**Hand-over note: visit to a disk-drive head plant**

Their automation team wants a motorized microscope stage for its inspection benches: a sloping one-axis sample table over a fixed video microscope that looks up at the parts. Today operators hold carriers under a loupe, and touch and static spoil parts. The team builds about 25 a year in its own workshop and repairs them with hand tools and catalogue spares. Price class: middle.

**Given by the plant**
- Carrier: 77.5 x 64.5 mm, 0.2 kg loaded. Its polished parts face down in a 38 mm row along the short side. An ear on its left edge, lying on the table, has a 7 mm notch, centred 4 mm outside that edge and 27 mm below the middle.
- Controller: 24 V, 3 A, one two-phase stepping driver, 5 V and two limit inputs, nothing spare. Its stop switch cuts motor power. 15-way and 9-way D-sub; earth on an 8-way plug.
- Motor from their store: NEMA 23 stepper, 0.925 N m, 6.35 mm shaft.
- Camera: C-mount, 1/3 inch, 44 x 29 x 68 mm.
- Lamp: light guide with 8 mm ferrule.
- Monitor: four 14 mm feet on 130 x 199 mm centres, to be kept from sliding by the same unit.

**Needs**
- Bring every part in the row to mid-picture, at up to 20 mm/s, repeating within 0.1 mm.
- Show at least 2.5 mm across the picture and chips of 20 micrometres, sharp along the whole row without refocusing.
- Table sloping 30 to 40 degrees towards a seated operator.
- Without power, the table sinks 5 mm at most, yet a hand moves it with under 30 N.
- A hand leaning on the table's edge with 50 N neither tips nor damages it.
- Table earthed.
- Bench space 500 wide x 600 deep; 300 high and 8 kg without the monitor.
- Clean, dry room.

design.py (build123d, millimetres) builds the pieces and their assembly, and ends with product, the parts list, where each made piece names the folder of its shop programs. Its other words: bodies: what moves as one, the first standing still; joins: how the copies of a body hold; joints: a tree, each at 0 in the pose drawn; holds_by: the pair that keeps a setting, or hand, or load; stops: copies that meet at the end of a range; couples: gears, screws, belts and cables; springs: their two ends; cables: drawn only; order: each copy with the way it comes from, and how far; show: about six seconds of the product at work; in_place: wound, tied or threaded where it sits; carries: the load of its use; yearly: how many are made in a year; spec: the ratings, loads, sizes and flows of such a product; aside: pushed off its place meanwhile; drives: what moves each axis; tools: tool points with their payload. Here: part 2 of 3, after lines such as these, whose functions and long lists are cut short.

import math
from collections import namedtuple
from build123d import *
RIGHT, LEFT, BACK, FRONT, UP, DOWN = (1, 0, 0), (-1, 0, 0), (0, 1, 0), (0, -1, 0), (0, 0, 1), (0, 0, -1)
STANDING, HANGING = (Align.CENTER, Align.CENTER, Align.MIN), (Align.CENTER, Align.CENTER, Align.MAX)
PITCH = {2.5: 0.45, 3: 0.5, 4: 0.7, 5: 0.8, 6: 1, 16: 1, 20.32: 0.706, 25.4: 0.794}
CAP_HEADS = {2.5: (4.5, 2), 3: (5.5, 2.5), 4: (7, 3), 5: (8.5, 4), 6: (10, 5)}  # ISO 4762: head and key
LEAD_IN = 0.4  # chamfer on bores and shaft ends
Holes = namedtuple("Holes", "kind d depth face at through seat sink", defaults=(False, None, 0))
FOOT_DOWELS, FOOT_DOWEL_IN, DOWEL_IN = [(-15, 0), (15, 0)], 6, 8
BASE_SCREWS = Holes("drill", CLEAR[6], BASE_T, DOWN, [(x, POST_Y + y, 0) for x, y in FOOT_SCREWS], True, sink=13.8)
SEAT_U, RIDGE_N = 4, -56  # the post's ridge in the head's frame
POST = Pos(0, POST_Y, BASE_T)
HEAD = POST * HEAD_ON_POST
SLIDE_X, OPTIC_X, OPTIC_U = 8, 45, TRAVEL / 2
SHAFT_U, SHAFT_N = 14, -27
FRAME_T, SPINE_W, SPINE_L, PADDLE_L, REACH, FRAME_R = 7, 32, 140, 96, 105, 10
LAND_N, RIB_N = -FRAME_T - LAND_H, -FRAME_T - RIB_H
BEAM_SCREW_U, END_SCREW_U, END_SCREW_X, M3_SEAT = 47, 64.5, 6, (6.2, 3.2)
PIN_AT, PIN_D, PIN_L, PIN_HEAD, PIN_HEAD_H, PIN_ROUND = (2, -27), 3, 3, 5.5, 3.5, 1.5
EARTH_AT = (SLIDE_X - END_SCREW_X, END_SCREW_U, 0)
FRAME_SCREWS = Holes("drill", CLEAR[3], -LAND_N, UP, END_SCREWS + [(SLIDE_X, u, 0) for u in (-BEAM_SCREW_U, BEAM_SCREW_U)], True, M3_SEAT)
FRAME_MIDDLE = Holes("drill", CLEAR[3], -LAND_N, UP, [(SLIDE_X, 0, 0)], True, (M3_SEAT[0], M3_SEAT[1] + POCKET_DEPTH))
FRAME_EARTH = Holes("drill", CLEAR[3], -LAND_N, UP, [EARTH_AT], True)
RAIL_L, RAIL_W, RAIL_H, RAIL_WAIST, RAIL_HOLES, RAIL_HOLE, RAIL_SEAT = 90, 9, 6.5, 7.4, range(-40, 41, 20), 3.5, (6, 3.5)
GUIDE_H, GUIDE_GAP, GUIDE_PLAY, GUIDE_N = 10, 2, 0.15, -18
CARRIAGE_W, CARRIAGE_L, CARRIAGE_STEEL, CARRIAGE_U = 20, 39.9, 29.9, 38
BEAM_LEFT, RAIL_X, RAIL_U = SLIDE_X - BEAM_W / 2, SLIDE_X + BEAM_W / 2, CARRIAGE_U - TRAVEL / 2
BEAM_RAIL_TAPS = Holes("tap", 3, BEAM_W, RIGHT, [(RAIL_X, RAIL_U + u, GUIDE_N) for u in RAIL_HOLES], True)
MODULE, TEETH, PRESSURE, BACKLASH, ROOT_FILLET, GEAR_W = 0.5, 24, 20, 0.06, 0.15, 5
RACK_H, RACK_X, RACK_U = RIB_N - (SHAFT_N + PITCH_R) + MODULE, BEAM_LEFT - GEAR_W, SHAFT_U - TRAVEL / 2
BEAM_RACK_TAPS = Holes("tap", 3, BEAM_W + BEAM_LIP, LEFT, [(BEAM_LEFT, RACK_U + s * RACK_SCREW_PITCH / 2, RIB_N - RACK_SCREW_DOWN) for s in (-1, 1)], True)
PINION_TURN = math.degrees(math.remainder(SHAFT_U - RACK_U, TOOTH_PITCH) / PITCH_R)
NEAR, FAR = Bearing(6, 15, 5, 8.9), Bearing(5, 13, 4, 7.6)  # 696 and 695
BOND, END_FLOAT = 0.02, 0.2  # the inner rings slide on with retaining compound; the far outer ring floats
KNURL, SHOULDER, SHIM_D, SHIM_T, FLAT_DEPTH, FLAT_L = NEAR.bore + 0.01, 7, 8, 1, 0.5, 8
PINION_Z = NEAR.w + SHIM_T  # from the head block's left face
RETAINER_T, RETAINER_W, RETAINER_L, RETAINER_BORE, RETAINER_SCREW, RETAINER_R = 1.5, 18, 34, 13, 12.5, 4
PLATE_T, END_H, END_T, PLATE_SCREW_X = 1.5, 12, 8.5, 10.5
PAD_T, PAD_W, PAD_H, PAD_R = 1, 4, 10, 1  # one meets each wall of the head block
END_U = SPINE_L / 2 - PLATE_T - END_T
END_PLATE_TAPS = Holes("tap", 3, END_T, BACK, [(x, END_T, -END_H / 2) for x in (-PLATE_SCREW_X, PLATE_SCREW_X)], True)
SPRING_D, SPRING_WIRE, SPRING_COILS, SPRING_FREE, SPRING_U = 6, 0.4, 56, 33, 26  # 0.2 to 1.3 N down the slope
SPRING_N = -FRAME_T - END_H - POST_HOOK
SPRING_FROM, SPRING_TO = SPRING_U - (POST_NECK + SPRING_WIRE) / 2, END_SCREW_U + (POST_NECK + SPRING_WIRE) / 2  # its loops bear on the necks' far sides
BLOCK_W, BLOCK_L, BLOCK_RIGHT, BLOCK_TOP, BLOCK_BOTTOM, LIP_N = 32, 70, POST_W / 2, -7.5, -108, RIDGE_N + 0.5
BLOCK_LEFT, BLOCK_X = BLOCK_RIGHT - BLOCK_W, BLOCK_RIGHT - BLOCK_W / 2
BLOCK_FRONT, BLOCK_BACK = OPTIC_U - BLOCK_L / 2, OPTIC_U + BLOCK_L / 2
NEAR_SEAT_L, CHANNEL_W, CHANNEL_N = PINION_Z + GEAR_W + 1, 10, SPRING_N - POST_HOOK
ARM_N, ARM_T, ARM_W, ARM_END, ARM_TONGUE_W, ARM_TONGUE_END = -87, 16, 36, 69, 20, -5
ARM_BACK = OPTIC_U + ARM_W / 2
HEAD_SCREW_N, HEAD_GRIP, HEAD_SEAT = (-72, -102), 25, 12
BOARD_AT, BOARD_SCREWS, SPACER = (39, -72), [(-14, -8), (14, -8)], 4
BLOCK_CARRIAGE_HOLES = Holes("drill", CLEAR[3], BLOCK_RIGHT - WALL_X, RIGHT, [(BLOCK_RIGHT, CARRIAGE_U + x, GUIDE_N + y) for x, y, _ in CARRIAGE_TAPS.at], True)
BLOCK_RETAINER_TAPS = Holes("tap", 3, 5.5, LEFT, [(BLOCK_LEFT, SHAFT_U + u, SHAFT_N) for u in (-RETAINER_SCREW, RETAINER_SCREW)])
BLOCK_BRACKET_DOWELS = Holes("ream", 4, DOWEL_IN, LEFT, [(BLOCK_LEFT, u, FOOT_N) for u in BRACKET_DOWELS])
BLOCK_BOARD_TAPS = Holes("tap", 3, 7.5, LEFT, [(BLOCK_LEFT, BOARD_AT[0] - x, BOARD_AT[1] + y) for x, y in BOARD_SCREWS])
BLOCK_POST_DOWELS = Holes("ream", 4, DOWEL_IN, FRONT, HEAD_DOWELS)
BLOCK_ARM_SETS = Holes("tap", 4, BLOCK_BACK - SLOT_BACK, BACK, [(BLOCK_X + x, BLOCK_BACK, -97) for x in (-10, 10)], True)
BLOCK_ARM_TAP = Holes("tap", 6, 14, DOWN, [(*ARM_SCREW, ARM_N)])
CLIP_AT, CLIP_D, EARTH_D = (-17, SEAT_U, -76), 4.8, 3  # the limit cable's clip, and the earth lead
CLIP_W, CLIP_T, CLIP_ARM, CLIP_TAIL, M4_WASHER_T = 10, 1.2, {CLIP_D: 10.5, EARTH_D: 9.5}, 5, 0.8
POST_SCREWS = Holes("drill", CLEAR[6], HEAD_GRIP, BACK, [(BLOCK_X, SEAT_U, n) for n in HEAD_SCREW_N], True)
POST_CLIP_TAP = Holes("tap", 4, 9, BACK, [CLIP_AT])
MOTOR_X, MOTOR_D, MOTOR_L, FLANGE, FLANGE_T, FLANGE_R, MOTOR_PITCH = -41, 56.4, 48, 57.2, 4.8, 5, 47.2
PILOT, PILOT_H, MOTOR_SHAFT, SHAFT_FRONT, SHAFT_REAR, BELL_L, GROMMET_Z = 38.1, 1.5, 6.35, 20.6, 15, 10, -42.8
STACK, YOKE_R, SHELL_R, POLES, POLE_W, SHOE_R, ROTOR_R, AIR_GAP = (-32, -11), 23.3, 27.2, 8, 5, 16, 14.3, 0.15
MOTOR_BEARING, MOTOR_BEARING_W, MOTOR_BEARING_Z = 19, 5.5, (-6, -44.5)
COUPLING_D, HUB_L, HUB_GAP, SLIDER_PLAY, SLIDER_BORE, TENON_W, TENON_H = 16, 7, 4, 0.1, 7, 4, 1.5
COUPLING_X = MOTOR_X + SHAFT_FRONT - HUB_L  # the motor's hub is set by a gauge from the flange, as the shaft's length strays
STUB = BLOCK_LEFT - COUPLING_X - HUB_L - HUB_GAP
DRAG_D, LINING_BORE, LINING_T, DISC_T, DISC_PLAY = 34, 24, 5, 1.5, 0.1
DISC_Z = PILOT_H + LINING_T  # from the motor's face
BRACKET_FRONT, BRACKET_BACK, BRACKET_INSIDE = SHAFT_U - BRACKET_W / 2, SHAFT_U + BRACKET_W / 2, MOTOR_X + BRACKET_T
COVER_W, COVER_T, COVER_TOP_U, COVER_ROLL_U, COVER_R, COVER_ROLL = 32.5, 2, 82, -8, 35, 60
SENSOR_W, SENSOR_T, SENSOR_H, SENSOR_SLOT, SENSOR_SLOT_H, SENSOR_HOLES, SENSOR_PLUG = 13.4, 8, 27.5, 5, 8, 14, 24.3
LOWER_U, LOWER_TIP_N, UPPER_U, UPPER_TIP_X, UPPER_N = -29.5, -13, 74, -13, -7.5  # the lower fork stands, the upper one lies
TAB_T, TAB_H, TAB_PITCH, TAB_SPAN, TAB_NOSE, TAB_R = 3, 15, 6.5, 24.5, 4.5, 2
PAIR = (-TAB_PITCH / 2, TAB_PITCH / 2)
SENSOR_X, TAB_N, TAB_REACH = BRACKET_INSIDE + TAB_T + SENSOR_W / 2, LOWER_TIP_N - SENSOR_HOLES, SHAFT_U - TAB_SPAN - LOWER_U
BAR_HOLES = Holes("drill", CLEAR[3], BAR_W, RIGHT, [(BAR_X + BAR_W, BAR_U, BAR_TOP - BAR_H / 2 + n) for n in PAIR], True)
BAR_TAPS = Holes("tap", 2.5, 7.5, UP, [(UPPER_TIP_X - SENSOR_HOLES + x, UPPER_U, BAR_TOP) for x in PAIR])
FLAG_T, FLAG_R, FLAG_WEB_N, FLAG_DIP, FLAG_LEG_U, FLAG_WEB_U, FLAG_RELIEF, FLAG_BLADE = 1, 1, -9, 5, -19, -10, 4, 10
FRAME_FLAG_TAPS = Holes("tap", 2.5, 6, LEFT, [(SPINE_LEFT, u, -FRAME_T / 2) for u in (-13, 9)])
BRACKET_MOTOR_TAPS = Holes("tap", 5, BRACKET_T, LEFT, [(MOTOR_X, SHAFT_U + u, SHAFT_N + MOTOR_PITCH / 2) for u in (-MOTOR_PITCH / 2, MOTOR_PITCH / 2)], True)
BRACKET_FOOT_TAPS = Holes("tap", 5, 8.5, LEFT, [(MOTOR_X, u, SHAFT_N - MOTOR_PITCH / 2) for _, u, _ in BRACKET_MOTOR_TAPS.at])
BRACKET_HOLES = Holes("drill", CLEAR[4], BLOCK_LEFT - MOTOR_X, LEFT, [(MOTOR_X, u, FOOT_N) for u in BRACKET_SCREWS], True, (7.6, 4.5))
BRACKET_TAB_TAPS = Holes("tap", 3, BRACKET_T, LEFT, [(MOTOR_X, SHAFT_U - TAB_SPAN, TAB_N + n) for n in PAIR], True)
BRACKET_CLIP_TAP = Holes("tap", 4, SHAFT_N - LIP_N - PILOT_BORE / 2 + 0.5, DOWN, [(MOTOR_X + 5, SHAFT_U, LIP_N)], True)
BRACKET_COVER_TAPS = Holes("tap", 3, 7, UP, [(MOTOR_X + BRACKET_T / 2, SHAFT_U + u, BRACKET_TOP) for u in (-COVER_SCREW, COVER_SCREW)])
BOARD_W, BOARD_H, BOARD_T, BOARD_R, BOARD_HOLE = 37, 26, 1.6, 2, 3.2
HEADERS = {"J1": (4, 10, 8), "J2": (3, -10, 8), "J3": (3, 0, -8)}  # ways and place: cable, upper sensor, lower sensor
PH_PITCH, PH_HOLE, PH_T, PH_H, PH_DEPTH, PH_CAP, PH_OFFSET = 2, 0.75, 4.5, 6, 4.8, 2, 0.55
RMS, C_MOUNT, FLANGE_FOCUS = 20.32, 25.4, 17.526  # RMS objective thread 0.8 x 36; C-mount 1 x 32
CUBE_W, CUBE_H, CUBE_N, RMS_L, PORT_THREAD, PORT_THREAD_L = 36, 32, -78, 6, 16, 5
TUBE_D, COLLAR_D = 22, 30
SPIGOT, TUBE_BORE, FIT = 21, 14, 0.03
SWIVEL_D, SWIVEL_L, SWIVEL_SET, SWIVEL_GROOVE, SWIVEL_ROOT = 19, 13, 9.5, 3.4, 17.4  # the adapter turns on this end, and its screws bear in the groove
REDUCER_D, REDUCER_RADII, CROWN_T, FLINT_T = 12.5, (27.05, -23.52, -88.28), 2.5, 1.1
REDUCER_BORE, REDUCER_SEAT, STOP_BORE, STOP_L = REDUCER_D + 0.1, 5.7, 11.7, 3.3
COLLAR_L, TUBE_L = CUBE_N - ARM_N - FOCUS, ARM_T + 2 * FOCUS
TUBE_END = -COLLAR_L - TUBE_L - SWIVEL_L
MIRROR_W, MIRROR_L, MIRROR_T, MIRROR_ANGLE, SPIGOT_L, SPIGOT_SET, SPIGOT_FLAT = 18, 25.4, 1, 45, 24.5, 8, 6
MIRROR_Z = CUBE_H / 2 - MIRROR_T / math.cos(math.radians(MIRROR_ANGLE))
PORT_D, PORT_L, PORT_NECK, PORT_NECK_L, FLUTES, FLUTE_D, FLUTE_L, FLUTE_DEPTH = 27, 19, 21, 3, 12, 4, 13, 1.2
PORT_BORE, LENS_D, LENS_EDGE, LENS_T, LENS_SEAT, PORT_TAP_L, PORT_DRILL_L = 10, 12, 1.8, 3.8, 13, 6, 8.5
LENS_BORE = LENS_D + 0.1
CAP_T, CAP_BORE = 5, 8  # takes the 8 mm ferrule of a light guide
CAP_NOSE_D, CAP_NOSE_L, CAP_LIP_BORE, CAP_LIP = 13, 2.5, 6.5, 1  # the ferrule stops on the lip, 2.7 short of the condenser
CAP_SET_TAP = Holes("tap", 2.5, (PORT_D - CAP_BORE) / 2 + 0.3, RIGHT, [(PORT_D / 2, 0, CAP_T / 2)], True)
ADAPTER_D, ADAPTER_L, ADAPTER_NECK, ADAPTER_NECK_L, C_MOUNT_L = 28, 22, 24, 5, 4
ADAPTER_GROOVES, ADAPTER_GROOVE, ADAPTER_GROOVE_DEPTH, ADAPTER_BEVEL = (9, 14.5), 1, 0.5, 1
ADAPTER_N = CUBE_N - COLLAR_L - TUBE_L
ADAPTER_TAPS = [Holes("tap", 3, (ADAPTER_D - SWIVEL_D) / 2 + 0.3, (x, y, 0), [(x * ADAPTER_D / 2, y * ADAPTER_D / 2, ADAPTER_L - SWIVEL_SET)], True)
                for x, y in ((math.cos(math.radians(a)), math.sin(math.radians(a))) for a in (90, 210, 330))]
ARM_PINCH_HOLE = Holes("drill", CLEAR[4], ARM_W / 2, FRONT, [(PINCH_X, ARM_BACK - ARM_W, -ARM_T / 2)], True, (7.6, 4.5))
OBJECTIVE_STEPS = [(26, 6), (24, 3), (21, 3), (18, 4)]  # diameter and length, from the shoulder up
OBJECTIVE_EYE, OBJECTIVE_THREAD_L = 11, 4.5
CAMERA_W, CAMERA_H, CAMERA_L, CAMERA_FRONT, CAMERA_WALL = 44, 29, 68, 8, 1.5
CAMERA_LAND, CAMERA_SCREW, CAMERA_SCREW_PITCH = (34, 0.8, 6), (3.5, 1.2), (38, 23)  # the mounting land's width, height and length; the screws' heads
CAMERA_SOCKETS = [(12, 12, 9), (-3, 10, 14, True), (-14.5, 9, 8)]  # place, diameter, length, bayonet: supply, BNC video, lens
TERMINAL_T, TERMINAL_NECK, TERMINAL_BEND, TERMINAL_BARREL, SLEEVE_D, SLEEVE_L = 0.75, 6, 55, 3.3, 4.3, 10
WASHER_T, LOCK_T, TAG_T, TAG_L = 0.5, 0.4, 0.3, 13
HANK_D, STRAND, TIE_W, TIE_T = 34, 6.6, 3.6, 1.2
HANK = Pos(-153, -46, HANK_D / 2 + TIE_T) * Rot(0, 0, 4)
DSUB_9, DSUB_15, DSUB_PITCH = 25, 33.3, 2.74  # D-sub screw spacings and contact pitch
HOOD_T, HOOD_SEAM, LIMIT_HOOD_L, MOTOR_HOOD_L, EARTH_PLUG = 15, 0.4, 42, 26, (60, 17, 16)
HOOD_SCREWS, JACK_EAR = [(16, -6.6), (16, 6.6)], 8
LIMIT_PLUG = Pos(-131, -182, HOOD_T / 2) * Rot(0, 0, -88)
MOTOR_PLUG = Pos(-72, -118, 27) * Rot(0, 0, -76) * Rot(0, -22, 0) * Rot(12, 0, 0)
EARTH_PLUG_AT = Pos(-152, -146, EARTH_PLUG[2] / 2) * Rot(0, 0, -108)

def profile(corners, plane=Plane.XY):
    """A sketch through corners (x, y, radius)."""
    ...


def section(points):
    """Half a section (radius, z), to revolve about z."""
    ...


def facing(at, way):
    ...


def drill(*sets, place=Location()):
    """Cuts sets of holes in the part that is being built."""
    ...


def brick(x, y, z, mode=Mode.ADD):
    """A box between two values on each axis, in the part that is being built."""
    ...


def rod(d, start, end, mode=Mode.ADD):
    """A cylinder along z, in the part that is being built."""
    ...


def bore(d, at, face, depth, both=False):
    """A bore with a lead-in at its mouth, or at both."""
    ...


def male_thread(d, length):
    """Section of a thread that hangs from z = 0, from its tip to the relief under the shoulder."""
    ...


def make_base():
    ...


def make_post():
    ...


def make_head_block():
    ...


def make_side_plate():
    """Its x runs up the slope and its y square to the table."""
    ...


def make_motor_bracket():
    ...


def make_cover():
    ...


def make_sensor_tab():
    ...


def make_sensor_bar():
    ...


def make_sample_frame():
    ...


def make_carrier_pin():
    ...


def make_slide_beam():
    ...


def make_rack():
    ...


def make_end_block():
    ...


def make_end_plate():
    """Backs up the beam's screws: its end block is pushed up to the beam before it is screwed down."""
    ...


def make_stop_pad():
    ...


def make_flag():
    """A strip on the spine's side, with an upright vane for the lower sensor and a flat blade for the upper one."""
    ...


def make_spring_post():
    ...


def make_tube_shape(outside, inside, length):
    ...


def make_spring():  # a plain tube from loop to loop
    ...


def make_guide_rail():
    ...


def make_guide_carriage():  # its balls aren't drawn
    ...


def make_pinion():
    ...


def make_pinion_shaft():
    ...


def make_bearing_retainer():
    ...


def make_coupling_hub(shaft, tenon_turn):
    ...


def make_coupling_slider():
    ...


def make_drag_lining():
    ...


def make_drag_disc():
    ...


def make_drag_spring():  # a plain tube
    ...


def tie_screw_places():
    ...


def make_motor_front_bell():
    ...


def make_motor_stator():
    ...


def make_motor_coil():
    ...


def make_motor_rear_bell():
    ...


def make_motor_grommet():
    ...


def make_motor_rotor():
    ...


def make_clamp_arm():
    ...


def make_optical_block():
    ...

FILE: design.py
def make_tube():
    spigot, body, collar, swivel = (SPIGOT - FIT) / 2, (TUBE_D - FIT) / 2, COLLAR_D / 2, (SWIVEL_D - FIT) / 2
    shoulder, stop = TUBE_END + SWIVEL_L, TUBE_END + REDUCER_SEAT + STOP_L
    low, high = [shoulder - SWIVEL_SET + side * SWIVEL_GROOVE / 2 for side in (-1, 1)]
    with BuildPart() as tube:
        revolve(section([
            (swivel - LEAD_IN, TUBE_END), (swivel, TUBE_END + LEAD_IN), (swivel, low), (SWIVEL_ROOT / 2, low), (SWIVEL_ROOT / 2, high), (swivel, high),
            (swivel, shoulder), (body - LEAD_IN, shoulder), (body, shoulder + LEAD_IN), (body, -COLLAR_L),
            (collar - LEAD_IN, -COLLAR_L), (collar, LEAD_IN - COLLAR_L), (collar, -LEAD_IN), (collar - LEAD_IN, 0),
            (spigot, 0), (spigot, SPIGOT_L - LEAD_IN), (spigot - LEAD_IN, SPIGOT_L), (TUBE_BORE / 2, SPIGOT_L),
            (TUBE_BORE / 2, stop), (STOP_BORE / 2, stop - (TUBE_BORE - STOP_BORE) / 2 / math.tan(math.radians(70))), (STOP_BORE / 2, TUBE_END)]))
        bore(REDUCER_BORE, (0, 0, TUBE_END), DOWN, REDUCER_SEAT)
        with Locations(Pos(0, 0, MIRROR_Z) * Rot(0, MIRROR_ANGLE, 0)):
            Box(1.5 * SPIGOT, SPIGOT, SPIGOT, align=STANDING, mode=Mode.SUBTRACT)
        brick((-SPIGOT, FLAT_DEPTH - SPIGOT / 2), (-SPIGOT, SPIGOT), (SPIGOT_SET - SPIGOT_FLAT / 2, SPIGOT_SET + SPIGOT_FLAT / 2), Mode.SUBTRACT)
    return tube.part


def make_half_mirror():
    with BuildPart() as mirror_plate:
        with BuildSketch():
            Ellipse(MIRROR_L / 2, MIRROR_W / 2)
        extrude(amount=MIRROR_T)
    return mirror_plate.part


def make_port_barrel():
    r, tapped, drilled, seat = PORT_D / 2, PORT_THREAD / 2, (PORT_THREAD - PITCH[PORT_THREAD]) / 2, LENS_BORE / 2
    with BuildPart() as barrel:
        revolve(section([
            (PORT_BORE / 2, -PORT_THREAD_L), *male_thread(PORT_THREAD, PORT_THREAD_L), (PORT_NECK / 2, 0), (PORT_NECK / 2, PORT_NECK_L),
            (r - LEAD_IN, PORT_NECK_L), (r, PORT_NECK_L + LEAD_IN), (r, PORT_L),
            (tapped, PORT_L), (tapped, PORT_L - PORT_TAP_L), (drilled, PORT_L - PORT_TAP_L), (drilled, PORT_L - PORT_DRILL_L),
            (seat, PORT_L - PORT_DRILL_L), (seat, PORT_L - LENS_SEAT), (PORT_BORE / 2, PORT_L - LENS_SEAT)]))
        with PolarLocations(r + FLUTE_D / 2 - FLUTE_DEPTH, FLUTES):
            rod(FLUTE_D, PORT_L - FLUTE_L, PORT_L, Mode.SUBTRACT)
    return barrel.part


def make_port_cap():
    r, nose, end = PORT_D / 2, CAP_NOSE_D / 2, -PORT_THREAD_L - CAP_NOSE_L
    with BuildPart() as cap:
        revolve(section([
            (CAP_LIP_BORE / 2, end), (nose, end), (nose, -PORT_THREAD_L), *male_thread(PORT_THREAD, PORT_THREAD_L),
            (r, 0), (r, CAP_T - LEAD_IN), (r - LEAD_IN, CAP_T), (CAP_LIP_BORE / 2, CAP_T)]))
        bore(CAP_BORE, (0, 0, CAP_T), UP, CAP_T - end - CAP_LIP)
        drill(CAP_SET_TAP)
    return cap.part


def sag(radius, r):
    """How far a lens face lies below its vertex at r from the axis."""
    return radius - math.copysign(math.sqrt(radius**2 - r**2), radius)


def reducer_faces():
    """Radius and vertex of the doublet's three faces, from the crown down; the flint's rear edge lies on z = 0."""
    rear = sag(REDUCER_RADII[2], REDUCER_D / 2)
    return list(zip(REDUCER_RADII, (rear + FLINT_T + CROWN_T, rear + FLINT_T, rear)))


def make_reducer_glass(faces):
    with BuildPart() as glass:
        with BuildSketch(Plane.XZ):
            with BuildLine():
                top, low = [ThreePointArc(*[(r, z - sag(radius, r)) for r in (0, REDUCER_D / 4, REDUCER_D / 2)]) for radius, z in faces]
                Line(top @ 0, low @ 0)
                Line(top @ 1, low @ 1)
            make_face()
        revolve()
    return glass.part


def make_lens(d, edge, middle):
    with BuildPart() as lens:
        with BuildSketch(Plane.XZ):
            with BuildLine():
                Polyline((0, middle), (0, 0), (d / 2, 0), (d / 2, edge))
                TangentArc((0, middle), (d / 2, edge), tangent=(1, 0))
            make_face()
        revolve()
    return lens.part


def make_camera_adapter():
    r, neck = ADAPTER_D / 2, ADAPTER_NECK / 2
    with BuildPart() as adapter:
        revolve(section([
            (0, -C_MOUNT_L), *male_thread(C_MOUNT, C_MOUNT_L), (r, 0), (r, ADAPTER_L - ADAPTER_NECK_L - ADAPTER_BEVEL),
            (r - ADAPTER_BEVEL, ADAPTER_L - ADAPTER_NECK_L), (neck, ADAPTER_L - ADAPTER_NECK_L), (neck, ADAPTER_L), (0, ADAPTER_L)]))
        bore(SWIVEL_D, (0, 0, ADAPTER_L), UP, ADAPTER_L + C_MOUNT_L)
        for z in ADAPTER_GROOVES:
            revolve(section([(r - ADAPTER_GROOVE_DEPTH, z), (r, z), (r, z + ADAPTER_GROOVE), (r - ADAPTER_GROOVE_DEPTH, z + ADAPTER_GROOVE)]), mode=Mode.SUBTRACT)
        drill(*ADAPTER_TAPS)
    return adapter.part


def make_objective_barrel():
    with BuildPart() as barrel:
        rod(RMS, -OBJECTIVE_THREAD_L, 0)
        z = 0
        for d, length in OBJECTIVE_STEPS:
            rod(d, z, z + length)
            chamfer(barrel.faces().sort_by(Axis.Z)[-1].edges(), 0.8)
            z += length
        rod(OBJECTIVE_EYE, -OBJECTIVE_THREAD_L, z, Mode.SUBTRACT)
    return barrel.part


def camera_screw_places():
    """Four on the rear panel, and two sunk in the cover."""
    rear = [place * facing((0, 0, -CAMERA_L), DOWN) for place in GridLocations(*CAMERA_SCREW_PITCH, 2, 2)]
    return rear + [facing((x, CAMERA_H / 2 - 1, 8 - CAMERA_L), BACK) for x in (-13, 13)]


def make_camera_case():
    with BuildPart() as case:
        with BuildSketch():
            RectangleRounded(CAMERA_W, CAMERA_H, 1.5)
        extrude(amount=-CAMERA_L)
        with BuildSketch(Plane.XY.offset(-CAMERA_FRONT)):
            Rectangle(CAMERA_W + 1, CAMERA_H + 1)
            RectangleRounded(CAMERA_W - 0.8, CAMERA_H - 0.8, 1.5, mode=Mode.SUBTRACT)
        extrude(amount=0.5, mode=Mode.SUBTRACT)
        x, y = CAMERA_W / 2 - CAMERA_WALL, CAMERA_H / 2 - CAMERA_WALL
        brick((-x, x), (-y, y), (CAMERA_WALL - CAMERA_L, -CAMERA_FRONT), Mode.SUBTRACT)
        rod(C_MOUNT, -CAMERA_FRONT, 0, Mode.SUBTRACT)
        with Locations(*camera_screw_places()[4:]):
            rod(CAMERA_SCREW[0] + 0.2, 0, CAMERA_WALL, Mode.SUBTRACT)
        width, height, length = CAMERA_LAND
        brick((-width / 2, width / 2), (CAMERA_H / 2, CAMERA_H / 2 + height), (1 - CAMERA_FRONT, 1 - CAMERA_FRONT + length))
    return case.part


def make_panel_screw(head, height):
    """The cross-recessed pan head of a bought unit's own screw."""
    with BuildPart() as screw:
        rod(head, 0, height)
        fillet(screw.faces().sort_by(Axis.Z)[-1].edges(), height / 2)
        with Locations(*[Pos(0, 0, height) * Rot(0, 0, turn) for turn in (0, 90)]):
            Box(0.6 * head, 0.15 * head, height, mode=Mode.SUBTRACT)
    return screw.part


def make_camera_boards():
    x, y, top = CAMERA_W / 2 - CAMERA_WALL, CAMERA_H / 2 - CAMERA_WALL, -FLANGE_FOCUS - 2
    with BuildPart() as boards:
        brick((-x, x), (-y, y), (top - 1.2, top))
        brick((-6, 6), (-5.5, 5.5), (top, -FLANGE_FOCUS))
        for at in (-7, 7):
            brick((-x, x), (at - 0.6, at + 0.6), (CAMERA_WALL + 4 - CAMERA_L, top))
            with Locations((0, at * 0.8, (top - CAMERA_L) / 2)):
                with GridLocations(18, 1, 2, 1):
                    Box(10, 1.6, 14)
    return boards.part


def make_camera_socket(d, length, bayonet=False):
    with BuildPart() as socket:
        rod(d, -length, 0)
        chamfer(socket.faces().sort_by(Axis.Z)[0].edges(), 0.6)
        rod(d + 1.5, -2, 0)
        if bayonet:
            with Locations(facing((0, 0, 4 - length), BACK)):
                rod(2, -d / 2 - 0.7, d / 2 + 0.7)
        rod(d - 3, -length, -3, Mode.SUBTRACT)
    return socket.part


# Electrics

def header_pins(name):
    ways, x, y = HEADERS[name]
    return [(x + (k - (ways - 1) / 2) * PH_PITCH, y) for k in range(ways)]


def make_limit_board():
    with BuildPart() as board:
        with BuildSketch():
            RectangleRounded(BOARD_W, BOARD_H, BOARD_R)
            with Locations(*BOARD_SCREWS):
                Circle(BOARD_HOLE / 2, mode=Mode.SUBTRACT)
            with Locations(*[pin for name in HEADERS for pin in header_pins(name)]):
                Circle(PH_HOLE / 2, mode=Mode.SUBTRACT)
        extrude(amount=BOARD_T)
    return board.part


def plug_stem(ways, mode):
    """The keyed stem of a JST PH plug, under z = 0."""
    Box(ways * PH_PITCH + 0.6, PH_T - 1.6, PH_DEPTH, align=HANGING, mode=mode)
    with Locations((0, PH_T / 2 - 0.6)):
        Box(PH_PITCH, 0.8, PH_DEPTH, align=HANGING, mode=mode)


def make_header(ways):
    with BuildPart() as header:
        with Locations((0, -PH_OFFSET)):
            Box((ways + 1) * PH_PITCH, PH_T, PH_H, align=STANDING)
            with Locations((0, 0, PH_H)):
                plug_stem(ways, Mode.SUBTRACT)
        with GridLocations(PH_PITCH, 1, ways, 1):
            rod(0.6, -BOARD_T - 1, 0)
    return header.part


def make_plug(ways):
    with BuildPart() as plug:
        Box((ways + 1) * PH_PITCH - 0.2, PH_T, PH_CAP, align=STANDING)
        plug_stem(ways, Mode.ADD)
        with GridLocations(PH_PITCH, 1, ways, 1):
            rod(1.4, 0.5, PH_CAP, Mode.SUBTRACT)
    return plug.part


SENSOR_SOCKET = Location(Plane((-SENSOR_W / 2, 0, -SENSOR_PLUG), BACK, LEFT))


def make_photo_sensor():
    with BuildPart() as sensor:
        Box(SENSOR_W, SENSOR_T, SENSOR_H, align=HANGING)
        Box(SENSOR_SLOT, SENSOR_T, SENSOR_SLOT_H, align=HANGING, mode=Mode.SUBTRACT)
        drill(Holes("drill", 2.7, SENSOR_W, RIGHT, [(SENSOR_W / 2, 0, z - SENSOR_HOLES) for z in PAIR], True))
        with Locations(SENSOR_SOCKET):
            plug_stem(3, Mode.SUBTRACT)
    return sensor.part


BARREL = Pos(TERMINAL_NECK, 0, 0) * Rot(0, TERMINAL_BEND, 0) * Location(Plane((1, 0, TERMINAL_BARREL / 2), BACK, RIGHT))


def make_ring_terminal():
    with BuildPart() as terminal:
        rod(5.7, 0, TERMINAL_T)
        brick((0, TERMINAL_NECK + 0.4), (-1.4, 1.4), (0, TERMINAL_T))
        with Locations(BARREL):
            brick((-1.4, 1.4), (-TERMINAL_BARREL / 2, TERMINAL_T - TERMINAL_BARREL / 2), (-1.3, 0))
            rod(TERMINAL_BARREL, -0.5, 5)
            rod(TERMINAL_BARREL - 2 * TERMINAL_T, -0.5, 5, Mode.SUBTRACT)
        rod(3.2, 0, TERMINAL_T, Mode.SUBTRACT)
    return terminal.part


def make_solder_tag():
    with BuildPart() as tag:
        with BuildSketch():
            Circle(4.25)
            SlotCenterPoint((TAG_L / 2, 0), (TAG_L, 0), 4)
            Circle(2.65, mode=Mode.SUBTRACT)
            with Locations((TAG_L, 0)):
                Circle(0.85, mode=Mode.SUBTRACT)
        extrude(amount=TAG_T)
    return tag.part


def make_cable_clip(d):
    r = d / 2 + CLIP_T
    with BuildPart() as clip:
        with BuildSketch(Plane.XZ):
            with Locations((0, r)):
                Circle(r)
            Rectangle(CLIP_ARM[d] + CLIP_TAIL, 2 * CLIP_T, align=Align.MIN)
            with Locations((0, r)):
                Circle(d / 2, mode=Mode.SUBTRACT)
        extrude(amount=CLIP_W / 2, both=True)
        fillet(clip.edges().filter_by(Axis.Z).group_by(Axis.X)[-1], 0.4 * CLIP_W)
        with Locations((CLIP_ARM[d], 0)):
            rod(4.4, 0, r, Mode.SUBTRACT)
    return clip.part


def make_cable_tie():
    with BuildPart() as tie:
        with BuildSketch(Plane.XZ):
            Circle(HANK_D / 2 + TIE_T)
            Circle(HANK_D / 2, mode=Mode.SUBTRACT)
        extrude(amount=TIE_W / 2, both=True)
        with Locations(Rot(0, -20, 0) * Pos(0, 0, HANK_D / 2 + 0.3)):
            Box(6.4, 6.2, 4.6, align=STANDING)
            Box(TIE_T, TIE_W, 11, align=STANDING)
    return tie.part


def dsub_outline(spacing, plane, less=0):
    """The D of a D-sub shell."""
    y, z = spacing / 2 - 3.9 - less, 4 - less
    return profile([(1.2 - y, -z, 2), (y - 1.2, -z, 2), (y, z, 2), (-y, z, 2)], plane)


def make_dsub_shell(spacing, at):
    face = Plane.YZ.offset(at)
    with BuildPart() as shell:
        with BuildSketch(face):
            RectangleRounded(spacing + 6, 12.5, 1)
            with GridLocations(spacing, 1, 2, 1):
                Circle(1.55, mode=Mode.SUBTRACT)
        extrude(amount=1)
        extrude(dsub_outline(spacing, face), 7)
        extrude(dsub_outline(spacing, face, 0.5), 7, mode=Mode.SUBTRACT)
    return shell.part


def make_dsub_insert(spacing, at, ways, pins):
    face = Plane.YZ.offset(at)
    contacts = [((k - (ways - 1) / 2) * DSUB_PITCH / 2, 1.42 * (-1) ** k) for k in range(ways)]
    with BuildPart() as insert:
        extrude(dsub_outline(spacing, face, 0.5), 1.5 if pins else 7)
        with BuildSketch(face.offset(1.5)):
            with Locations(*contacts):
                Circle(0.5 if pins else 0.65)
        extrude(amount=5 if pins else 5.5, mode=Mode.ADD if pins else Mode.SUBTRACT)
    return insert.part


def hood_outline(length, width, neck):
    return [(0, -neck / 2, 1), (length / 3, -width / 2, 3), (length, -width / 2, 0), (length, width / 2, 0), (length / 3, width / 2, 3), (0, neck / 2, 1)]


def hood_halves(length, width):
    """The two halves of a D-sub hood with their seam, in the part that is being built."""
    outline = profile(hood_outline(length, width, 15))
    body = extrude(outline, HOOD_T / 2, both=True)
    chamfer([e for k in (0, -1) for e in body.faces().sort_by(Axis.Z)[k].edges()], 0.8)
    with BuildSketch() as seam:
        add(outline)
        offset(outline, -HOOD_SEAM, mode=Mode.SUBTRACT)
    extrude(seam.sketch, HOOD_SEAM / 2, both=True, mode=Mode.SUBTRACT)


def make_motor_hood():
    width = DSUB_15 - 5
    with BuildPart() as hood:
        hood_halves(MOTOR_HOOD_L, width)
        for side in (-1, 1):
            brick((MOTOR_HOOD_L - 3, MOTOR_HOOD_L), (4 - width / 2, width / 2 - 4), (side * (HOOD_T / 2 - 1), side * (HOOD_T / 2 + 0.6)))
        with BuildSketch(Plane.XY.offset(HOOD_T / 2)):
            with Locations((MOTOR_HOOD_L / 2, 0)):
                RectangleRounded(10, width / 2, 1)
        extrude(amount=-0.5, mode=Mode.SUBTRACT)
        with Locations(facing((0, 0, 0), RIGHT)):
            rod(6.2, 0, 12, Mode.SUBTRACT)
    return hood.part


def jack_screw_places():
    return [facing((LIMIT_HOOD_L - JACK_EAR, y, 0), LEFT) for y in (-DSUB_9 / 2, DSUB_9 / 2)]


def make_limit_hood():
    with BuildPart() as hood:
        hood_halves(LIMIT_HOOD_L, DSUB_9 - 3)
        brick((LIMIT_HOOD_L - JACK_EAR, LIMIT_HOOD_L), (-DSUB_9 / 2 - 4, DSUB_9 / 2 + 4), (-4, 4))
        with Locations(*jack_screw_places()):
            rod(2.9, -JACK_EAR, 0, Mode.SUBTRACT)
            rod(5, 0, JACK_EAR, Mode.SUBTRACT)
        with BuildSketch(Plane.XY.offset(HOOD_T / 2)):
            with Locations((27, 0)):
                RectangleRounded(7, 13, 1)
            with Locations((12, 0)):
                Trapezoid(7, 9, 83, rotation=90)
        extrude(amount=-0.7, mode=Mode.SUBTRACT)
        with Locations(*HOOD_SCREWS):
            rod(4.6, HOOD_T / 2 - 1.6, HOOD_T / 2, Mode.SUBTRACT)
        with Locations(facing((0, 0, 0), RIGHT)):
            rod(7.5, -7, 0)
            rod(5.2, -7, 12, Mode.SUBTRACT)
    return hood.part


def make_jack_screw():
    with BuildPart() as screw:
        rod(4.8, 0, 6)
        chamfer(screw.faces().sort_by(Axis.Z)[-1].edges(), 0.5)
        brick((-0.4, 0.4), (-3, 3), (5, 6), Mode.SUBTRACT)
        rod(2.8, -JACK_EAR - 3.5, 0)
    return screw.part


def make_earth_plug():
    length, width, height = EARTH_PLUG
    with BuildPart() as plug:
        brick((0, length), (-width / 2, width / 2), (-height / 2, height / 2))
        fillet(plug.edges().filter_by(Axis.Z).group_by(Axis.X)[0], 4)
        brick((4, length - 3), (-width / 2 - 10, -width / 2), (-height / 2, height / 2 - 1))
        with Locations((length / 2, -width / 2 - 6, height / 2 - 1)):
            with GridLocations(6.3, 1, 8, 1):
                Box(3.2, 10, 5, mode=Mode.SUBTRACT)
        with Locations(facing((0, 0, 0), RIGHT)):
            rod(6.2, 0, 12, Mode.SUBTRACT)
    return plug.part


# Standard parts

def hex_socket(key, top, depth):
    with BuildSketch(Plane.XY.offset(top)) as socket:
        RegularPolygon(key / 2, 6, major_radius=False)
    extrude(socket.sketch, -depth, mode=Mode.SUBTRACT)


def make_cap_screw(d, length):
    head, key = CAP_HEADS[d]
    with BuildPart() as screw:
        rod(head, 0, d)
        chamfer(screw.faces().sort_by(Axis.Z)[-1].edges(), 0.1 * d)
        rod(d, -length, 0)
        chamfer(screw.faces().sort_by(Axis.Z)[0].edges(), 0.12 * d)
        hex_socket(key, d, 0.55 * d)
    return screw.part


def make_countersunk_screw(d, length):
    head = 2.24 * d
    with BuildPart() as screw:
        revolve(section([(0, -length), (0.4 * d, -length), (d / 2, 0.1 * d - length), (d / 2, (d - head) / 2), (head / 2, 0), (0, 0)]))
        hex_socket(4, 0, 2.6)
    return screw.part


def make_set_screw(d, length):
    with BuildPart() as screw:
        rod(d, -length, 0)
        chamfer(screw.faces().sort_by(Axis.Z)[0].edges(), 0.12 * d)
        hex_socket(d / 2, 0, min(0.39 * length, d))
    return screw.part


def make_lock_washer():  # its teeth bite through the anodising; drawn flat
    with BuildPart() as washer:
        with BuildSketch():
            Circle(3)
            Circle(1.6, mode=Mode.SUBTRACT)
            with PolarLocations(3, 9):
                Rectangle(1.6, 0.4, mode=Mode.SUBTRACT)
        extrude(amount=LOCK_T)
    return washer.part


def make_dowel(d, length):
    with BuildPart() as dowel:
        rod(d, 0, length)
        chamfer(dowel.edges().filter_by(GeomType.CIRCLE), 0.1 * d)
    return dowel.part


def seats(*sets, lift=0):
    """Where screw heads bear: in the counterbores, or on what lies on the holes."""
    return [HEAD * facing(at, holes.face) * Pos(0, 0, lift - (holes.seat[1] if holes.seat else 0)) for holes in sets for at in holes.at]


def across(x, u=SHAFT_U, n=SHAFT_N):
    """A place in the head whose z points to the right and whose x points up."""
    return HEAD * Location(Plane((x, u, n), UP, RIGHT))


TABLE = HEAD * Pos(SLIDE_X, 0, 0)
ENDS = [TABLE * Rot(0, 0, turn) * Pos(0, END_U, -FRAME_T) for turn in (0, 180)]
RAIL, CARRIAGE = [HEAD * Location(Plane((RAIL_X, u, GUIDE_N), BACK, RIGHT)) for u in (RAIL_U, CARRIAGE_U)]
MOTOR = across(MOTOR_X)
TURNED = Rot(0, 0, PINION_TURN)
ROTOR, SHAFT = MOTOR * TURNED, across(BLOCK_LEFT) * TURNED
HUBS = [across(COUPLING_X) * TURNED, SHAFT * Pos(0, 0, HUB_L - STUB) * Rot(180, 0, 0)]
BEARINGS = [across(BLOCK_LEFT), across(BLOCK_RIGHT - FAR.w - END_FLOAT)]
SENSORS = [HEAD * Pos(SENSOR_X, LOWER_U, LOWER_TIP_N), across(UPPER_TIP_X, UPPER_U, UPPER_N)]
BOARD = HEAD * Location(Plane((BLOCK_LEFT - SPACER, *BOARD_AT), FRONT, LEFT))
SOCKETS = {name: BOARD * Pos(x, y, BOARD_T) for name, (_, x, y) in HEADERS.items()}
PLUGS = {name: place * Pos(0, -PH_OFFSET, PH_H) for name, place in SOCKETS.items()}
CUBE = HEAD * Pos(OPTIC_X, OPTIC_U, CUBE_N)
PORT = CUBE * Location(Plane((CUBE_W / 2, 0, CUBE_H / 2), DOWN, RIGHT))
CAMERA = HEAD * Pos(OPTIC_X, OPTIC_U, ADAPTER_N - ADAPTER_L)
REDUCER = CUBE * Pos(0, 0, TUBE_END + REDUCER_SEAT + sag(REDUCER_RADII[0], STOP_BORE / 2) - reducer_faces()[0][1])
TERMINAL = HEAD * Pos(*EARTH_AT) * Pos(0, 0, LOCK_T) * Rot(0, 0, 90)
CLIP = HEAD * Location(Plane(CLIP_AT, RIGHT, BACK)) * Pos(-CLIP_ARM[CLIP_D], 0, 0)
EARTH_CLIP = HEAD * Location(Plane(BRACKET_CLIP_TAP.at[0], RIGHT, DOWN)) * Pos(-CLIP_ARM[EARTH_D], 0, M4_WASHER_T)
TAG = HEAD * Pos(-FLANGE_T, 0, 0) * Location(Plane(BRACKET_MOTOR_TAPS.at[1], BACK, LEFT))

if __name__ == "__main__":
    m25x6, m25x16, m25x20, m3x6, m3x8, m3x10, m3x12, m3x14, m3x20, m4x10, m4x30, m4x40, m5x12, m6x30, m6x35 = [make_cap_screw(*size) for size in (
        (2.5, 6), (2.5, 16), (2.5, 20), (3, 6), (3, 8), (3, 10), (3, 12), (3, 14), (3, 20), (4, 10), (4, 30), (4, 40), (5, 12), (6, 30), (6, 35))]
    coil, dowel, m3x5_set = make_motor_coil(), make_dowel(4, 2 * DOWEL_IN), make_set_screw(3, 5)
    end_block, end_plate, pad, spring_post = make_end_block(), make_end_plate(), make_stop_pad(), make_spring_post()
    sensor, plug, header = make_photo_sensor(), make_plug(3), make_header(3)
    washer, spacer = make_tube_shape(7, 3.2, WASHER_T), make_tube_shape(6, 3.2, SPACER)
    panel_screw, hood_screw, jack_screw = make_panel_screw(*CAMERA_SCREW), make_panel_screw(4.2, 1.5), make_jack_screw()
    motor_bearing, tie_screw = make_tube_shape(MOTOR_BEARING, MOTOR_SHAFT + 0.04, MOTOR_BEARING_W), make_cap_screw(3, MOTOR_L - 2)
    objective_lens = make_lens(OBJECTIVE_EYE, 2, 3)
    assembly = Compound(children=[
        Location() * make_base(),  # Base-1
        POST * make_post(),  # Post-1
        *[facing(at, DOWN) * Pos(0, 0, (12 * 1.12 - BASE_SCREWS.sink) / 2) * make_countersunk_screw(6, 20) for at in BASE_SCREWS.at],  # Foot screw
        *[POST * Pos(x, y, -FOOT_DOWEL_IN) * dowel for x, y in FOOT_DOWELS],  # Dowel
        *[place * dowel for place in seats(BLOCK_POST_DOWELS, BLOCK_BRACKET_DOWELS, lift=-DOWEL_IN)],  # Dowel
        HEAD * make_head_block(),  # Head block-1
        *[HEAD * facing(at, FRONT) * Pos(0, 0, HEAD_GRIP) * m6x35 for at in POST_SCREWS.at],  # Head screw
        RAIL * make_guide_rail(),  # Guide rail-1
        CARRIAGE * make_guide_carriage(),  # Guide carriage-1
        *[place * m3x8 for place in seats(BEAM_RAIL_TAPS, lift=RAIL_H - RAIL_SEAT[1])],  # Rail screw
        HEAD * Location(Plane.YZ.offset(BLOCK_RIGHT)) * make_side_plate(),  # Side plate-1
        *[place * m3x8 for place in seats(BLOCK_CARRIAGE_HOLES, lift=RETAINER_T)],  # Carriage screw
        HEAD * make_sample_frame(),  # Sample frame-1

        HEAD * Pos(*PIN_AT) * make_carrier_pin(),  # Carrier pin-1
        HEAD * make_slide_beam(),  # Slide beam-1
        HEAD * Pos(RACK_X, RACK_U, RIB_N) * make_rack(),  # Rack-1
        *[place * m3x10 for place in seats(BEAM_RACK_TAPS, lift=GEAR_W)],  # Rack screw
        *[place * m3x10 for place in seats(FRAME_SCREWS, FRAME_MIDDLE)],  # Frame screw
        *[end * end_block for end in ENDS],  # End block
        *[end * Location(Plane((0, END_T, -END_H / 2), RIGHT, BACK)) * end_plate for end in ENDS],  # End plate
        *[end * facing(at, BACK) * Pos(0, 0, PLATE_T) * m3x8 for end in ENDS for at in END_PLATE_TAPS.at],  # Plate screw
        *[end * Location(Plane((side * (SPINE_W - PAD_W) / 2, 0, -END_H / 2), RIGHT, FRONT)) * pad for end in ENDS for side in (-1, 1)],  # Stop pad
        HEAD * make_flag(),  # Flag-1
        *[place * m25x6 for place in seats(FRAME_FLAG_TAPS, lift=FLAG_T)],  # Flag screw
        TABLE * Pos(0, SPRING_U, CHANNEL_N) * spring_post,  # Spring post-1
        TABLE * facing((0, END_SCREW_U, -FRAME_T - END_H), DOWN) * spring_post,  # Spring post-2
        TABLE * Location(Plane((0, SPRING_FROM, SPRING_N), RIGHT, BACK)) * make_spring(),  # Preload spring-1
        SHAFT * make_pinion_shaft(),  # Pinion shaft-1
        SHAFT * Pos(0, 0, PINION_Z) * make_pinion(),  # Pinion-1
        SHAFT * Pos(0, 0, NEAR.w) * make_tube_shape(SHIM_D, NEAR.bore + 0.1, SHIM_T),  # Pinion shim-1
        BEARINGS[0] * make_tube_shape(NEAR.d, NEAR.race + 0.2, NEAR.w),  # Near bearing outer ring-1
        BEARINGS[0] * make_tube_shape(NEAR.race, NEAR.bore, NEAR.w),  # Near bearing inner ring-1
        BEARINGS[1] * make_tube_shape(FAR.d, FAR.race + 0.2, FAR.w),  # Far bearing outer ring-1
        BEARINGS[1] * make_tube_shape(FAR.race, FAR.bore, FAR.w),  # Far bearing inner ring-1
        across(BLOCK_LEFT - RETAINER_T) * Rot(0, 0, 90) * make_bearing_retainer(),  # Bearing retainer-1
        *[place * m3x6 for place in seats(BLOCK_RETAINER_TAPS, lift=RETAINER_T)],  # Retainer screw
        HUBS[0] * make_coupling_hub(MOTOR_SHAFT, 0),  # Coupling motor hub-1
        HUBS[0] * Pos(0, 0, HUB_L + HUB_GAP / 2) * make_coupling_slider(),  # Coupling slider-1
        HUBS[1] * make_coupling_hub(NEAR.bore, 90),  # Coupling shaft hub-1
        *[hub * facing((d / 2 - FLAT_DEPTH + 5, 0, HUB_L / 2), RIGHT) * m3x5_set for hub, d in zip(HUBS, (MOTOR_SHAFT, NEAR.bore))],  # Coupling screw
        MOTOR * Pos(0, 0, PILOT_H) * make_drag_lining(),  # Drag lining-1
        ROTOR * Pos(0, 0, DISC_Z) * make_drag_disc(),  # Drag disc-1
        ROTOR * Pos(0, 0, DISC_Z + DISC_T) * make_drag_spring(),  # Drag spring-1
        HEAD * make_motor_bracket(),  # Motor bracket-1
        *[place * m4x40 for place in seats(BRACKET_HOLES)],  # Bracket screw
        MOTOR * make_motor_front_bell(),  # Motor front bell-1
        MOTOR * make_motor_stator(),  # Motor stator-1
        *[MOTOR * Rot(0, 0, (k + 0.5) * 360 / POLES) * Pos(0, 0, sum(STACK) / 2) * coil for k in range(POLES)],  # Motor coil
        MOTOR * make_motor_rear_bell(),  # Motor rear bell-1
        *[MOTOR * Pos(0, 0, z) * motor_bearing for z in MOTOR_BEARING_Z],  # Motor bearing
        MOTOR * Pos(0, 0, MOTOR_BEARING_Z[1] - 0.5) * make_tube_shape(MOTOR_BEARING - 0.4, 14, 0.5),  # Motor preload washer-1
        *[MOTOR * place * facing((0, 0, 1 - MOTOR_L), DOWN) * tie_screw for place in tie_screw_places()],  # Motor tie screw
        MOTOR * facing((-MOTOR_D / 2, 0, GROMMET_Z), LEFT) * make_motor_grommet(),  # Motor grommet-1
        ROTOR * make_motor_rotor(),  # Motor rotor-1
        TAG * make_solder_tag(),  # Solder tag-1
        *[place * Pos(0, 0, TAG_T * (k == 1)) * m5x12 for k, place in enumerate(seats(BRACKET_MOTOR_TAPS, BRACKET_FOOT_TAPS, lift=FLANGE_T))],  # Motor screw
        HEAD * make_cover(),  # Cover-1
        *[place * washer for place in seats(BRACKET_COVER_TAPS, lift=COVER_T)],  # Washer
        *[place * m3x8 for place in seats(BRACKET_COVER_TAPS, lift=COVER_T + WASHER_T)],  # Cover screw
        HEAD * Location(Plane((BRACKET_INSIDE, LOWER_U, TAB_N), BACK, RIGHT)) * make_sensor_tab(),  # Sensor tab-1
        HEAD * make_sensor_bar(),  # Sensor bar-1
        *[place * m3x20 for place in seats(BAR_HOLES)],  # Bar screw
        *[HEAD * facing((BRACKET_INSIDE + TAB_T, u, n), RIGHT) * m3x10 for _, u, n in BRACKET_TAB_TAPS.at],  # Tab screw
        *[place * sensor for place in SENSORS],  # Photo sensor
        *[place * SENSOR_SOCKET * plug for place in SENSORS],  # Sensor plug
        *[SENSORS[0] * facing((SENSOR_W / 2, 0, z - SENSOR_HOLES), RIGHT) * m25x16 for z in PAIR],  # Lower sensor screw
        *[place * m25x20 for place in seats(BAR_TAPS, lift=SENSOR_W)],  # Upper sensor screw
        BOARD * make_limit_board(),  # Limit board-1
        *[place * spacer for place in seats(BLOCK_BOARD_TAPS)],  # Board spacer
        *[place * m3x12 for place in seats(BLOCK_BOARD_TAPS, lift=SPACER + BOARD_T)],  # Board screw
        SOCKETS["J1"] * make_header(4),  # Cable header-1
        PLUGS["J1"] * make_plug(4),  # Cable plug-1
        *[SOCKETS[name] * header for name in ("J2", "J3")],  # Lead header
        *[PLUGS[name] * plug for name in ("J2", "J3")],  # Lead plug
        CLIP * make_cable_clip(CLIP_D),  # Cable clip-1
        seats(POST_CLIP_TAP, lift=2 * CLIP_T)[0] * m4x10,  # Clip screw-1
        seats(BRACKET_CLIP_TAP)[0] * make_tube_shape(9, 4.3, M4_WASHER_T),  # Clip washer-1
        EARTH_CLIP * make_cable_clip(EARTH_D),  # Earth clip-1
        seats(BRACKET_CLIP_TAP, lift=M4_WASHER_T + 2 * CLIP_T)[0] * m4x10,  # Clip screw-2
        seats(FRAME_EARTH)[0] * make_lock_washer(),  # Earth washer-1
        TERMINAL * make_ring_terminal(),  # Ring terminal-1
        TERMINAL * BARREL * make_tube_shape(SLEEVE_D, TERMINAL_BARREL + 0.04, SLEEVE_L),  # Terminal sleeve-1
        seats(FRAME_EARTH, lift=LOCK_T + TERMINAL_T)[0] * m3x14,  # Earth screw-1
        HEAD * Pos(0, 0, ARM_N) * make_clamp_arm(),  # Clamp arm-1
        seats(BLOCK_ARM_TAP, lift=ARM_T)[0] * make_tube_shape(12, 6.4, 1.6),  # Arm washer-1
        seats(BLOCK_ARM_TAP, lift=ARM_T + 1.6)[0] * m6x30,  # Arm screw-1
        *[place * make_set_screw(4, 16) for place in seats(BLOCK_ARM_SETS, lift=ARM_BACK + 16 - BLOCK_BACK)],  # Arm set screw
        HEAD * Pos(0, 0, ARM_N) * facing(ARM_PINCH_HOLE.at[0], FRONT) * Pos(0, 0, -ARM_PINCH_HOLE.seat[1]) * m4x30,  # Pinch screw-1
        CUBE * make_tube(),  # Tube-1
        CUBE * Pos(0, 0, MIRROR_Z) * Rot(0, MIRROR_ANGLE, 0) * make_half_mirror(),  # Half mirror-1
        REDUCER * make_reducer_glass(reducer_faces()[:2]),  # Reducer crown-1
        REDUCER * make_reducer_glass(reducer_faces()[1:]),  # Reducer flint-1
        CUBE * make_optical_block(),  # Optical block-1
        CUBE * facing((FLAT_DEPTH - SPIGOT / 2 - 6, 0, SPIGOT_SET), LEFT) * make_set_screw(4, 6),  # Block set screw-1
        CUBE * Pos(0, 0, CUBE_H) * make_objective_barrel(),  # Objective barrel-1
        *[CUBE * Pos(0, 0, CUBE_H + z) * objective_lens for z in (0, 10)],  # Objective lens
        PORT * make_port_barrel(),  # Port barrel-1
        PORT * Pos(0, 0, PORT_L - LENS_SEAT) * make_lens(LENS_D, LENS_EDGE, LENS_T),  # Condenser lens-1
        PORT * Pos(0, 0, PORT_L) * make_port_cap(),  # Port cap-1
        PORT * Pos(0, 0, PORT_L) * facing(CAP_SET_TAP.at[0], RIGHT) * Pos(0, 0, -0.5) * make_set_screw(2.5, 8),  # Port set screw-1
        CAMERA * make_camera_adapter(),  # Camera adapter-1
        *[CAMERA * facing(tap.at[0], tap.face) * Pos(0, 0, 5 - (ADAPTER_D - SWIVEL_ROOT) / 2) * m3x5_set for tap in ADAPTER_TAPS],  # Swivel screw
        CAMERA * make_camera_case(),  # Camera case-1
        *[CAMERA * place * panel_screw for place in camera_screw_places()],  # Camera panel screw
        CAMERA * make_camera_boards(),  # Camera boards-1
        CAMERA * Pos(CAMERA_SOCKETS[0][0], 0, -CAMERA_L) * make_camera_socket(*CAMERA_SOCKETS[0][1:]),  # Camera supply socket-1
        CAMERA * Pos(CAMERA_SOCKETS[1][0], 0, -CAMERA_L) * make_camera_socket(*CAMERA_SOCKETS[1][1:]),  # Camera video socket-1
        CAMERA * Pos(CAMERA_SOCKETS[2][0], 0, -CAMERA_L) * make_camera_socket(*CAMERA_SOCKETS[2][1:]),  # Camera lens socket-1
        HANK * make_cable_tie(),  # Cable tie-1
        MOTOR_PLUG * make_motor_hood(),  # Motor plug hood-1
        MOTOR_PLUG * make_dsub_shell(DSUB_15, MOTOR_HOOD_L),  # Motor plug shell-1
        MOTOR_PLUG * make_dsub_insert(DSUB_15, MOTOR_HOOD_L, 15, False),  # Motor plug insert-1
        LIMIT_PLUG * make_limit_hood(),  # Limit plug hood-1
        *[LIMIT_PLUG * Pos(x, y, HOOD_T / 2 - 1.6) * hood_screw for x, y in HOOD_SCREWS],  # Limit plug hood screw
        *[LIMIT_PLUG * place * jack_screw for place in jack_screw_places()],  # Limit plug jack screw
        LIMIT_PLUG * make_dsub_shell(DSUB_9, LIMIT_HOOD_L),  # Limit plug shell-1
        LIMIT_PLUG * make_dsub_insert(DSUB_9, LIMIT_HOOD_L, 9, True),  # Limit plug insert-1
        EARTH_PLUG_AT * make_earth_plug(),  # Earth plug-1
    ])


def at(place, point=(0, 0, 0)):
    return [round(v, 3) for v in (place * Pos(*point)).position]


def way(place, direction):
    return [round(b - a, 6) for a, b in zip(place.position, (place * Pos(*direction)).position)]


def copies(name, *numbers):
    return [f"{name}-{k}" for k in numbers]


def made(name, material, finish, **more):
    return {name: {"folder": name.lower().replace(" ", "_"), "material": material, "finish": finish, **more}}


def unit(bought, parts):
    """The parts of one bought unit: name, material, finish, grams and threads."""
    return {name: {"bought": bought, "material": material, "finish": finish, "grams": grams, **({"threads": threads} if threads else {})} for name, material, finish, grams, *threads in parts}


def thread(male, d, start, end):
    return {"male": male, "d": d, "pitch": PITCH[d], "from": list(start), "to": list(end)}


def step(put, source=UP, travel=40, place=HEAD):
    return {"put": [put] if isinstance(put, str) else put, "from": way(place, source), "travel": travel}


def cable(d, finish, points, start, end, moving=0):
    """A cable through points, which leaves the first along start and reaches the last along end. So many points move with the table."""
    spots = [Vector(*p) for p in points]
    ways = [start, *[list(((b - a).normalized() + (c - b).normalized()).normalized()) for a, b, c in zip(spots, spots[1:], spots[2:])], end]
    return {"d": d, "finish": finish, "through": [["table" if k < moving else "stand", list(p), list(w)] for k, (p, w) in enumerate(zip(spots, ways))]}


def in_head(*points):
    return [at(HEAD, p) for p in points]


def strand(column, row, y):
    """A point of one strand in the tied waist of the hank."""
    return Vector((column + row / 2) * STRAND, y, row * STRAND * math.sin(math.radians(60)))


def hank(side, strands, loops, radius):
    """A cable's loops: it leaves the tie toward side on the first strand and comes back on the next. A loop is heading, length and lean."""
    points = [strand(*strands[0], -12 * side)]
    for (heading, length, lean), out, back in zip(loops, strands, strands[1:]):
        turn = Rot(0, 0, 90 * side - heading) * Pos(length - radius, 0, radius * abs(math.sin(math.radians(lean))) - 2) * Rot(lean, 0, 0)
        arc = [(turn * Rot(0, 0, angle) * Pos(radius, 0, 0)).position for angle in (-90, -45, 0, 45, 90)]
        over_base = [[strand(column, -0.5, 32)] * (side > 0 and row < 0) for column, row in (out, back)]
        points += [strand(*out, 0), strand(*out, 12 * side), *over_base[0], *arc, *over_base[1], strand(*back, 12 * side)]
        side = -side
    return [at(HANK, tuple(p)) for p in points + [strand(*strands[-1], 0), strand(*strands[-1], 12 * side)]]


def lead(finish, d, start, middle, end):
    """A thin wire from the mouth of one plug to that of another."""
    return cable(d, finish, [at(start, (0, 0, 1)), at(start, (0, 0, 4)), *in_head(*middle), at(end, (0, 0, 4)), at(end, (0, 0, 1))], way(start, UP), way(end, DOWN))


def pin(plug, ways, k):
    return plug * Pos((k - (ways - 1) / 2) * PH_PITCH, 0, 0)


GREY = "#7c7c7a plastic"
WIRES = ("#e3c53a plastic", "white plastic", "black plastic", "#3350a0 plastic")
JACKET = HEAD * Pos(CLIP_AT[0] - CLIP_ARM[CLIP_D], SEAT_U + CLIP_T + CLIP_D / 2, CLIP_AT[2] + CLIP_W / 2 + 1)
CABLES = [
    cable(6, GREY, [
        at(MOTOR, (4 - MOTOR_D / 2, 0, GROMMET_Z)), at(MOTOR, (-6 - MOTOR_D / 2, 0, GROMMET_Z)), (-80, -87, 127), (-77, -77, 102), (-81, -73, 78), (-94, -72, 58),
        (-116, -71, 47), (-146, -71, 45), (-172, -74, 40), (-190, -90, 28), (-191, -114, 16), (-174, -130, 8), (-156, -117, 6), (-157, -88, 8),
        *hank(1, [(0, -2), (-2, 2), (-2, 1), (-1, 0), (0, 0), (2, -1)], [(-10, 98, 72), (16, 92, -60), (-3, 94, -80), (-24, 82, 50), (24, 76, -55)], 19),
        (-133, -76, 13), (-112, -80, 20), (-92, -84, 22), (-78, -98, 21), at(MOTOR_PLUG), at(MOTOR_PLUG, (10, 0, 0))], way(HEAD, DOWN), way(MOTOR_PLUG, RIGHT)),
    cable(5, GREY, [
        at(JACKET), at(JACKET, (0, 0, -13)), (-32, -80, 119), (-46, -62, 113), (-66, -53, 99), (-82, -55, 75), (-97, -58, 52), (-111, -68, 34), (-118, -90, 20),
        (-122, -112, 10), (-138, -120, 5), (-147, -102, 5), (-147, -78, 6),
        *hank(1, [(1, -2), (-1, 1), (-2, 0), (-1, -1), (0, 1), (1, 1), (1, 0), (0, 2)],
              [(-14, 88, 85), (20, 92, -35), (-9, 90, 60), (2, 84, -85), (10, 84, 70), (-14, 74, 75), (36, 62, 40)], 16),
        (-139, -90, 32), (-134, -130, 22), at(LIMIT_PLUG, (-16, 0, 0)), at(LIMIT_PLUG, (10, 0, 0))], way(HEAD, DOWN), way(LIMIT_PLUG, RIGHT)),
    # The earth lead hangs in a loop between its terminal and its clip: 180 long, of which the top of the travel takes 150
    cable(EARTH_D, "#3f8a35 plastic", [
        at(TERMINAL * BARREL, (0, 0, 6)), *in_head((-16, 110, -47), (-30, 112, -66), (-41, 90, -70), (-46, 56, -63)),
        *[at(EARTH_CLIP, (0, y, CLIP_T + EARTH_D / 2)) for y in (-14, -CLIP_W / 2, CLIP_W / 2)], *in_head((-46, 0, -63), (-53, -8, -80), (-64, -15, -100), (-76, -25, -122)),
        (-89, -82, 57), (-108, -82, 36), (-127, -88, 20), (-139, -84, 10), *hank(1, [(2, -2), (0, -1)], [(-42, 52, 10)], 11),
        (-156, -90, 12), at(EARTH_PLUG_AT, (-18, 0, 0)), at(EARTH_PLUG_AT, (10, 0, 0))], way(TERMINAL * BARREL, UP), way(EARTH_PLUG_AT, RIGHT), moving=1),
    cable(6, "black plastic", [(-156, -90, 12), at(EARTH_PLUG_AT, (-18, 0, 0)), at(EARTH_PLUG_AT, (10, 0, 0))], list(FRONT), way(EARTH_PLUG_AT, RIGHT)),  # sleeve
    lead("white plastic", 1.4, SENSORS[0] * SENSOR_SOCKET, [(-43, -24, -43), (-42, -12, -59), (-36, 8, -68), (-30, 30, -76)], PLUGS["J3"]),  # three cores
    *[lead(WIRES[k], 1.2, pin(SENSORS[1] * SENSOR_SOCKET, 3, k), [(-36 + k, 64 + k, -31), (-31 + 2 * k, 54, -44), (-30 + k, 52 - 2 * k, -59 - k)], pin(PLUGS["J2"], 3, k)) for k in range(3)],
    *[lead(WIRES[k], 1.2, pin(PLUGS["J1"], 4, k), [(-29, 20 + k, -62)], JACKET * Pos(1.1 * (-1) ** k, 1.1 * (-1) ** (k // 2), -1)) for k in range(4)],
    cable(1, "black plastic", [at(TAG, (TAG_L, 0, TAG_T / 2)), *in_head((-42, 55, -4), (-38, 52, -12), (-37, 48, -50), (-34, 38, -62), (-29, 14, -61)), at(JACKET)], way(TAG, RIGHT), way(HEAD, DOWN)),
]

ALUMINIUM, STAINLESS = "aluminium 6061-T6", "stainless steel 303"
BLACK, PURPLE_BLACK, SLATE = "#1d1d20 anodised aluminium", "#3a3446 anodised aluminium", "#2b2930 anodised aluminium"
WORLD = Location()
MOTOR_PARTS = ["Motor front bell-1", "Motor stator-1", *copies("Motor coil", *range(1, POLES + 1)), "Motor rear bell-1", *copies("Motor bearing", 1, 2),
               "Motor preload washer-1", *copies("Motor tie screw", 1, 2, 3, 4), "Motor grommet-1", "Motor rotor-1"]
NEAR_RINGS, FAR_RINGS = [[f"{side} bearing {ring} ring-1" for ring in ("outer", "inner")] for side in ("Near", "Far")]
REDUCER_PARTS = ["Reducer crown-1", "Reducer flint-1"]
OBJECTIVE_PARTS = ["Objective barrel-1", *copies("Objective lens", 1, 2)]
CAMERA_PARTS = ["Camera case-1", *copies("Camera panel screw", *range(1, 7)), "Camera boards-1", "Camera supply socket-1", "Camera video socket-1", "Camera lens socket-1"]
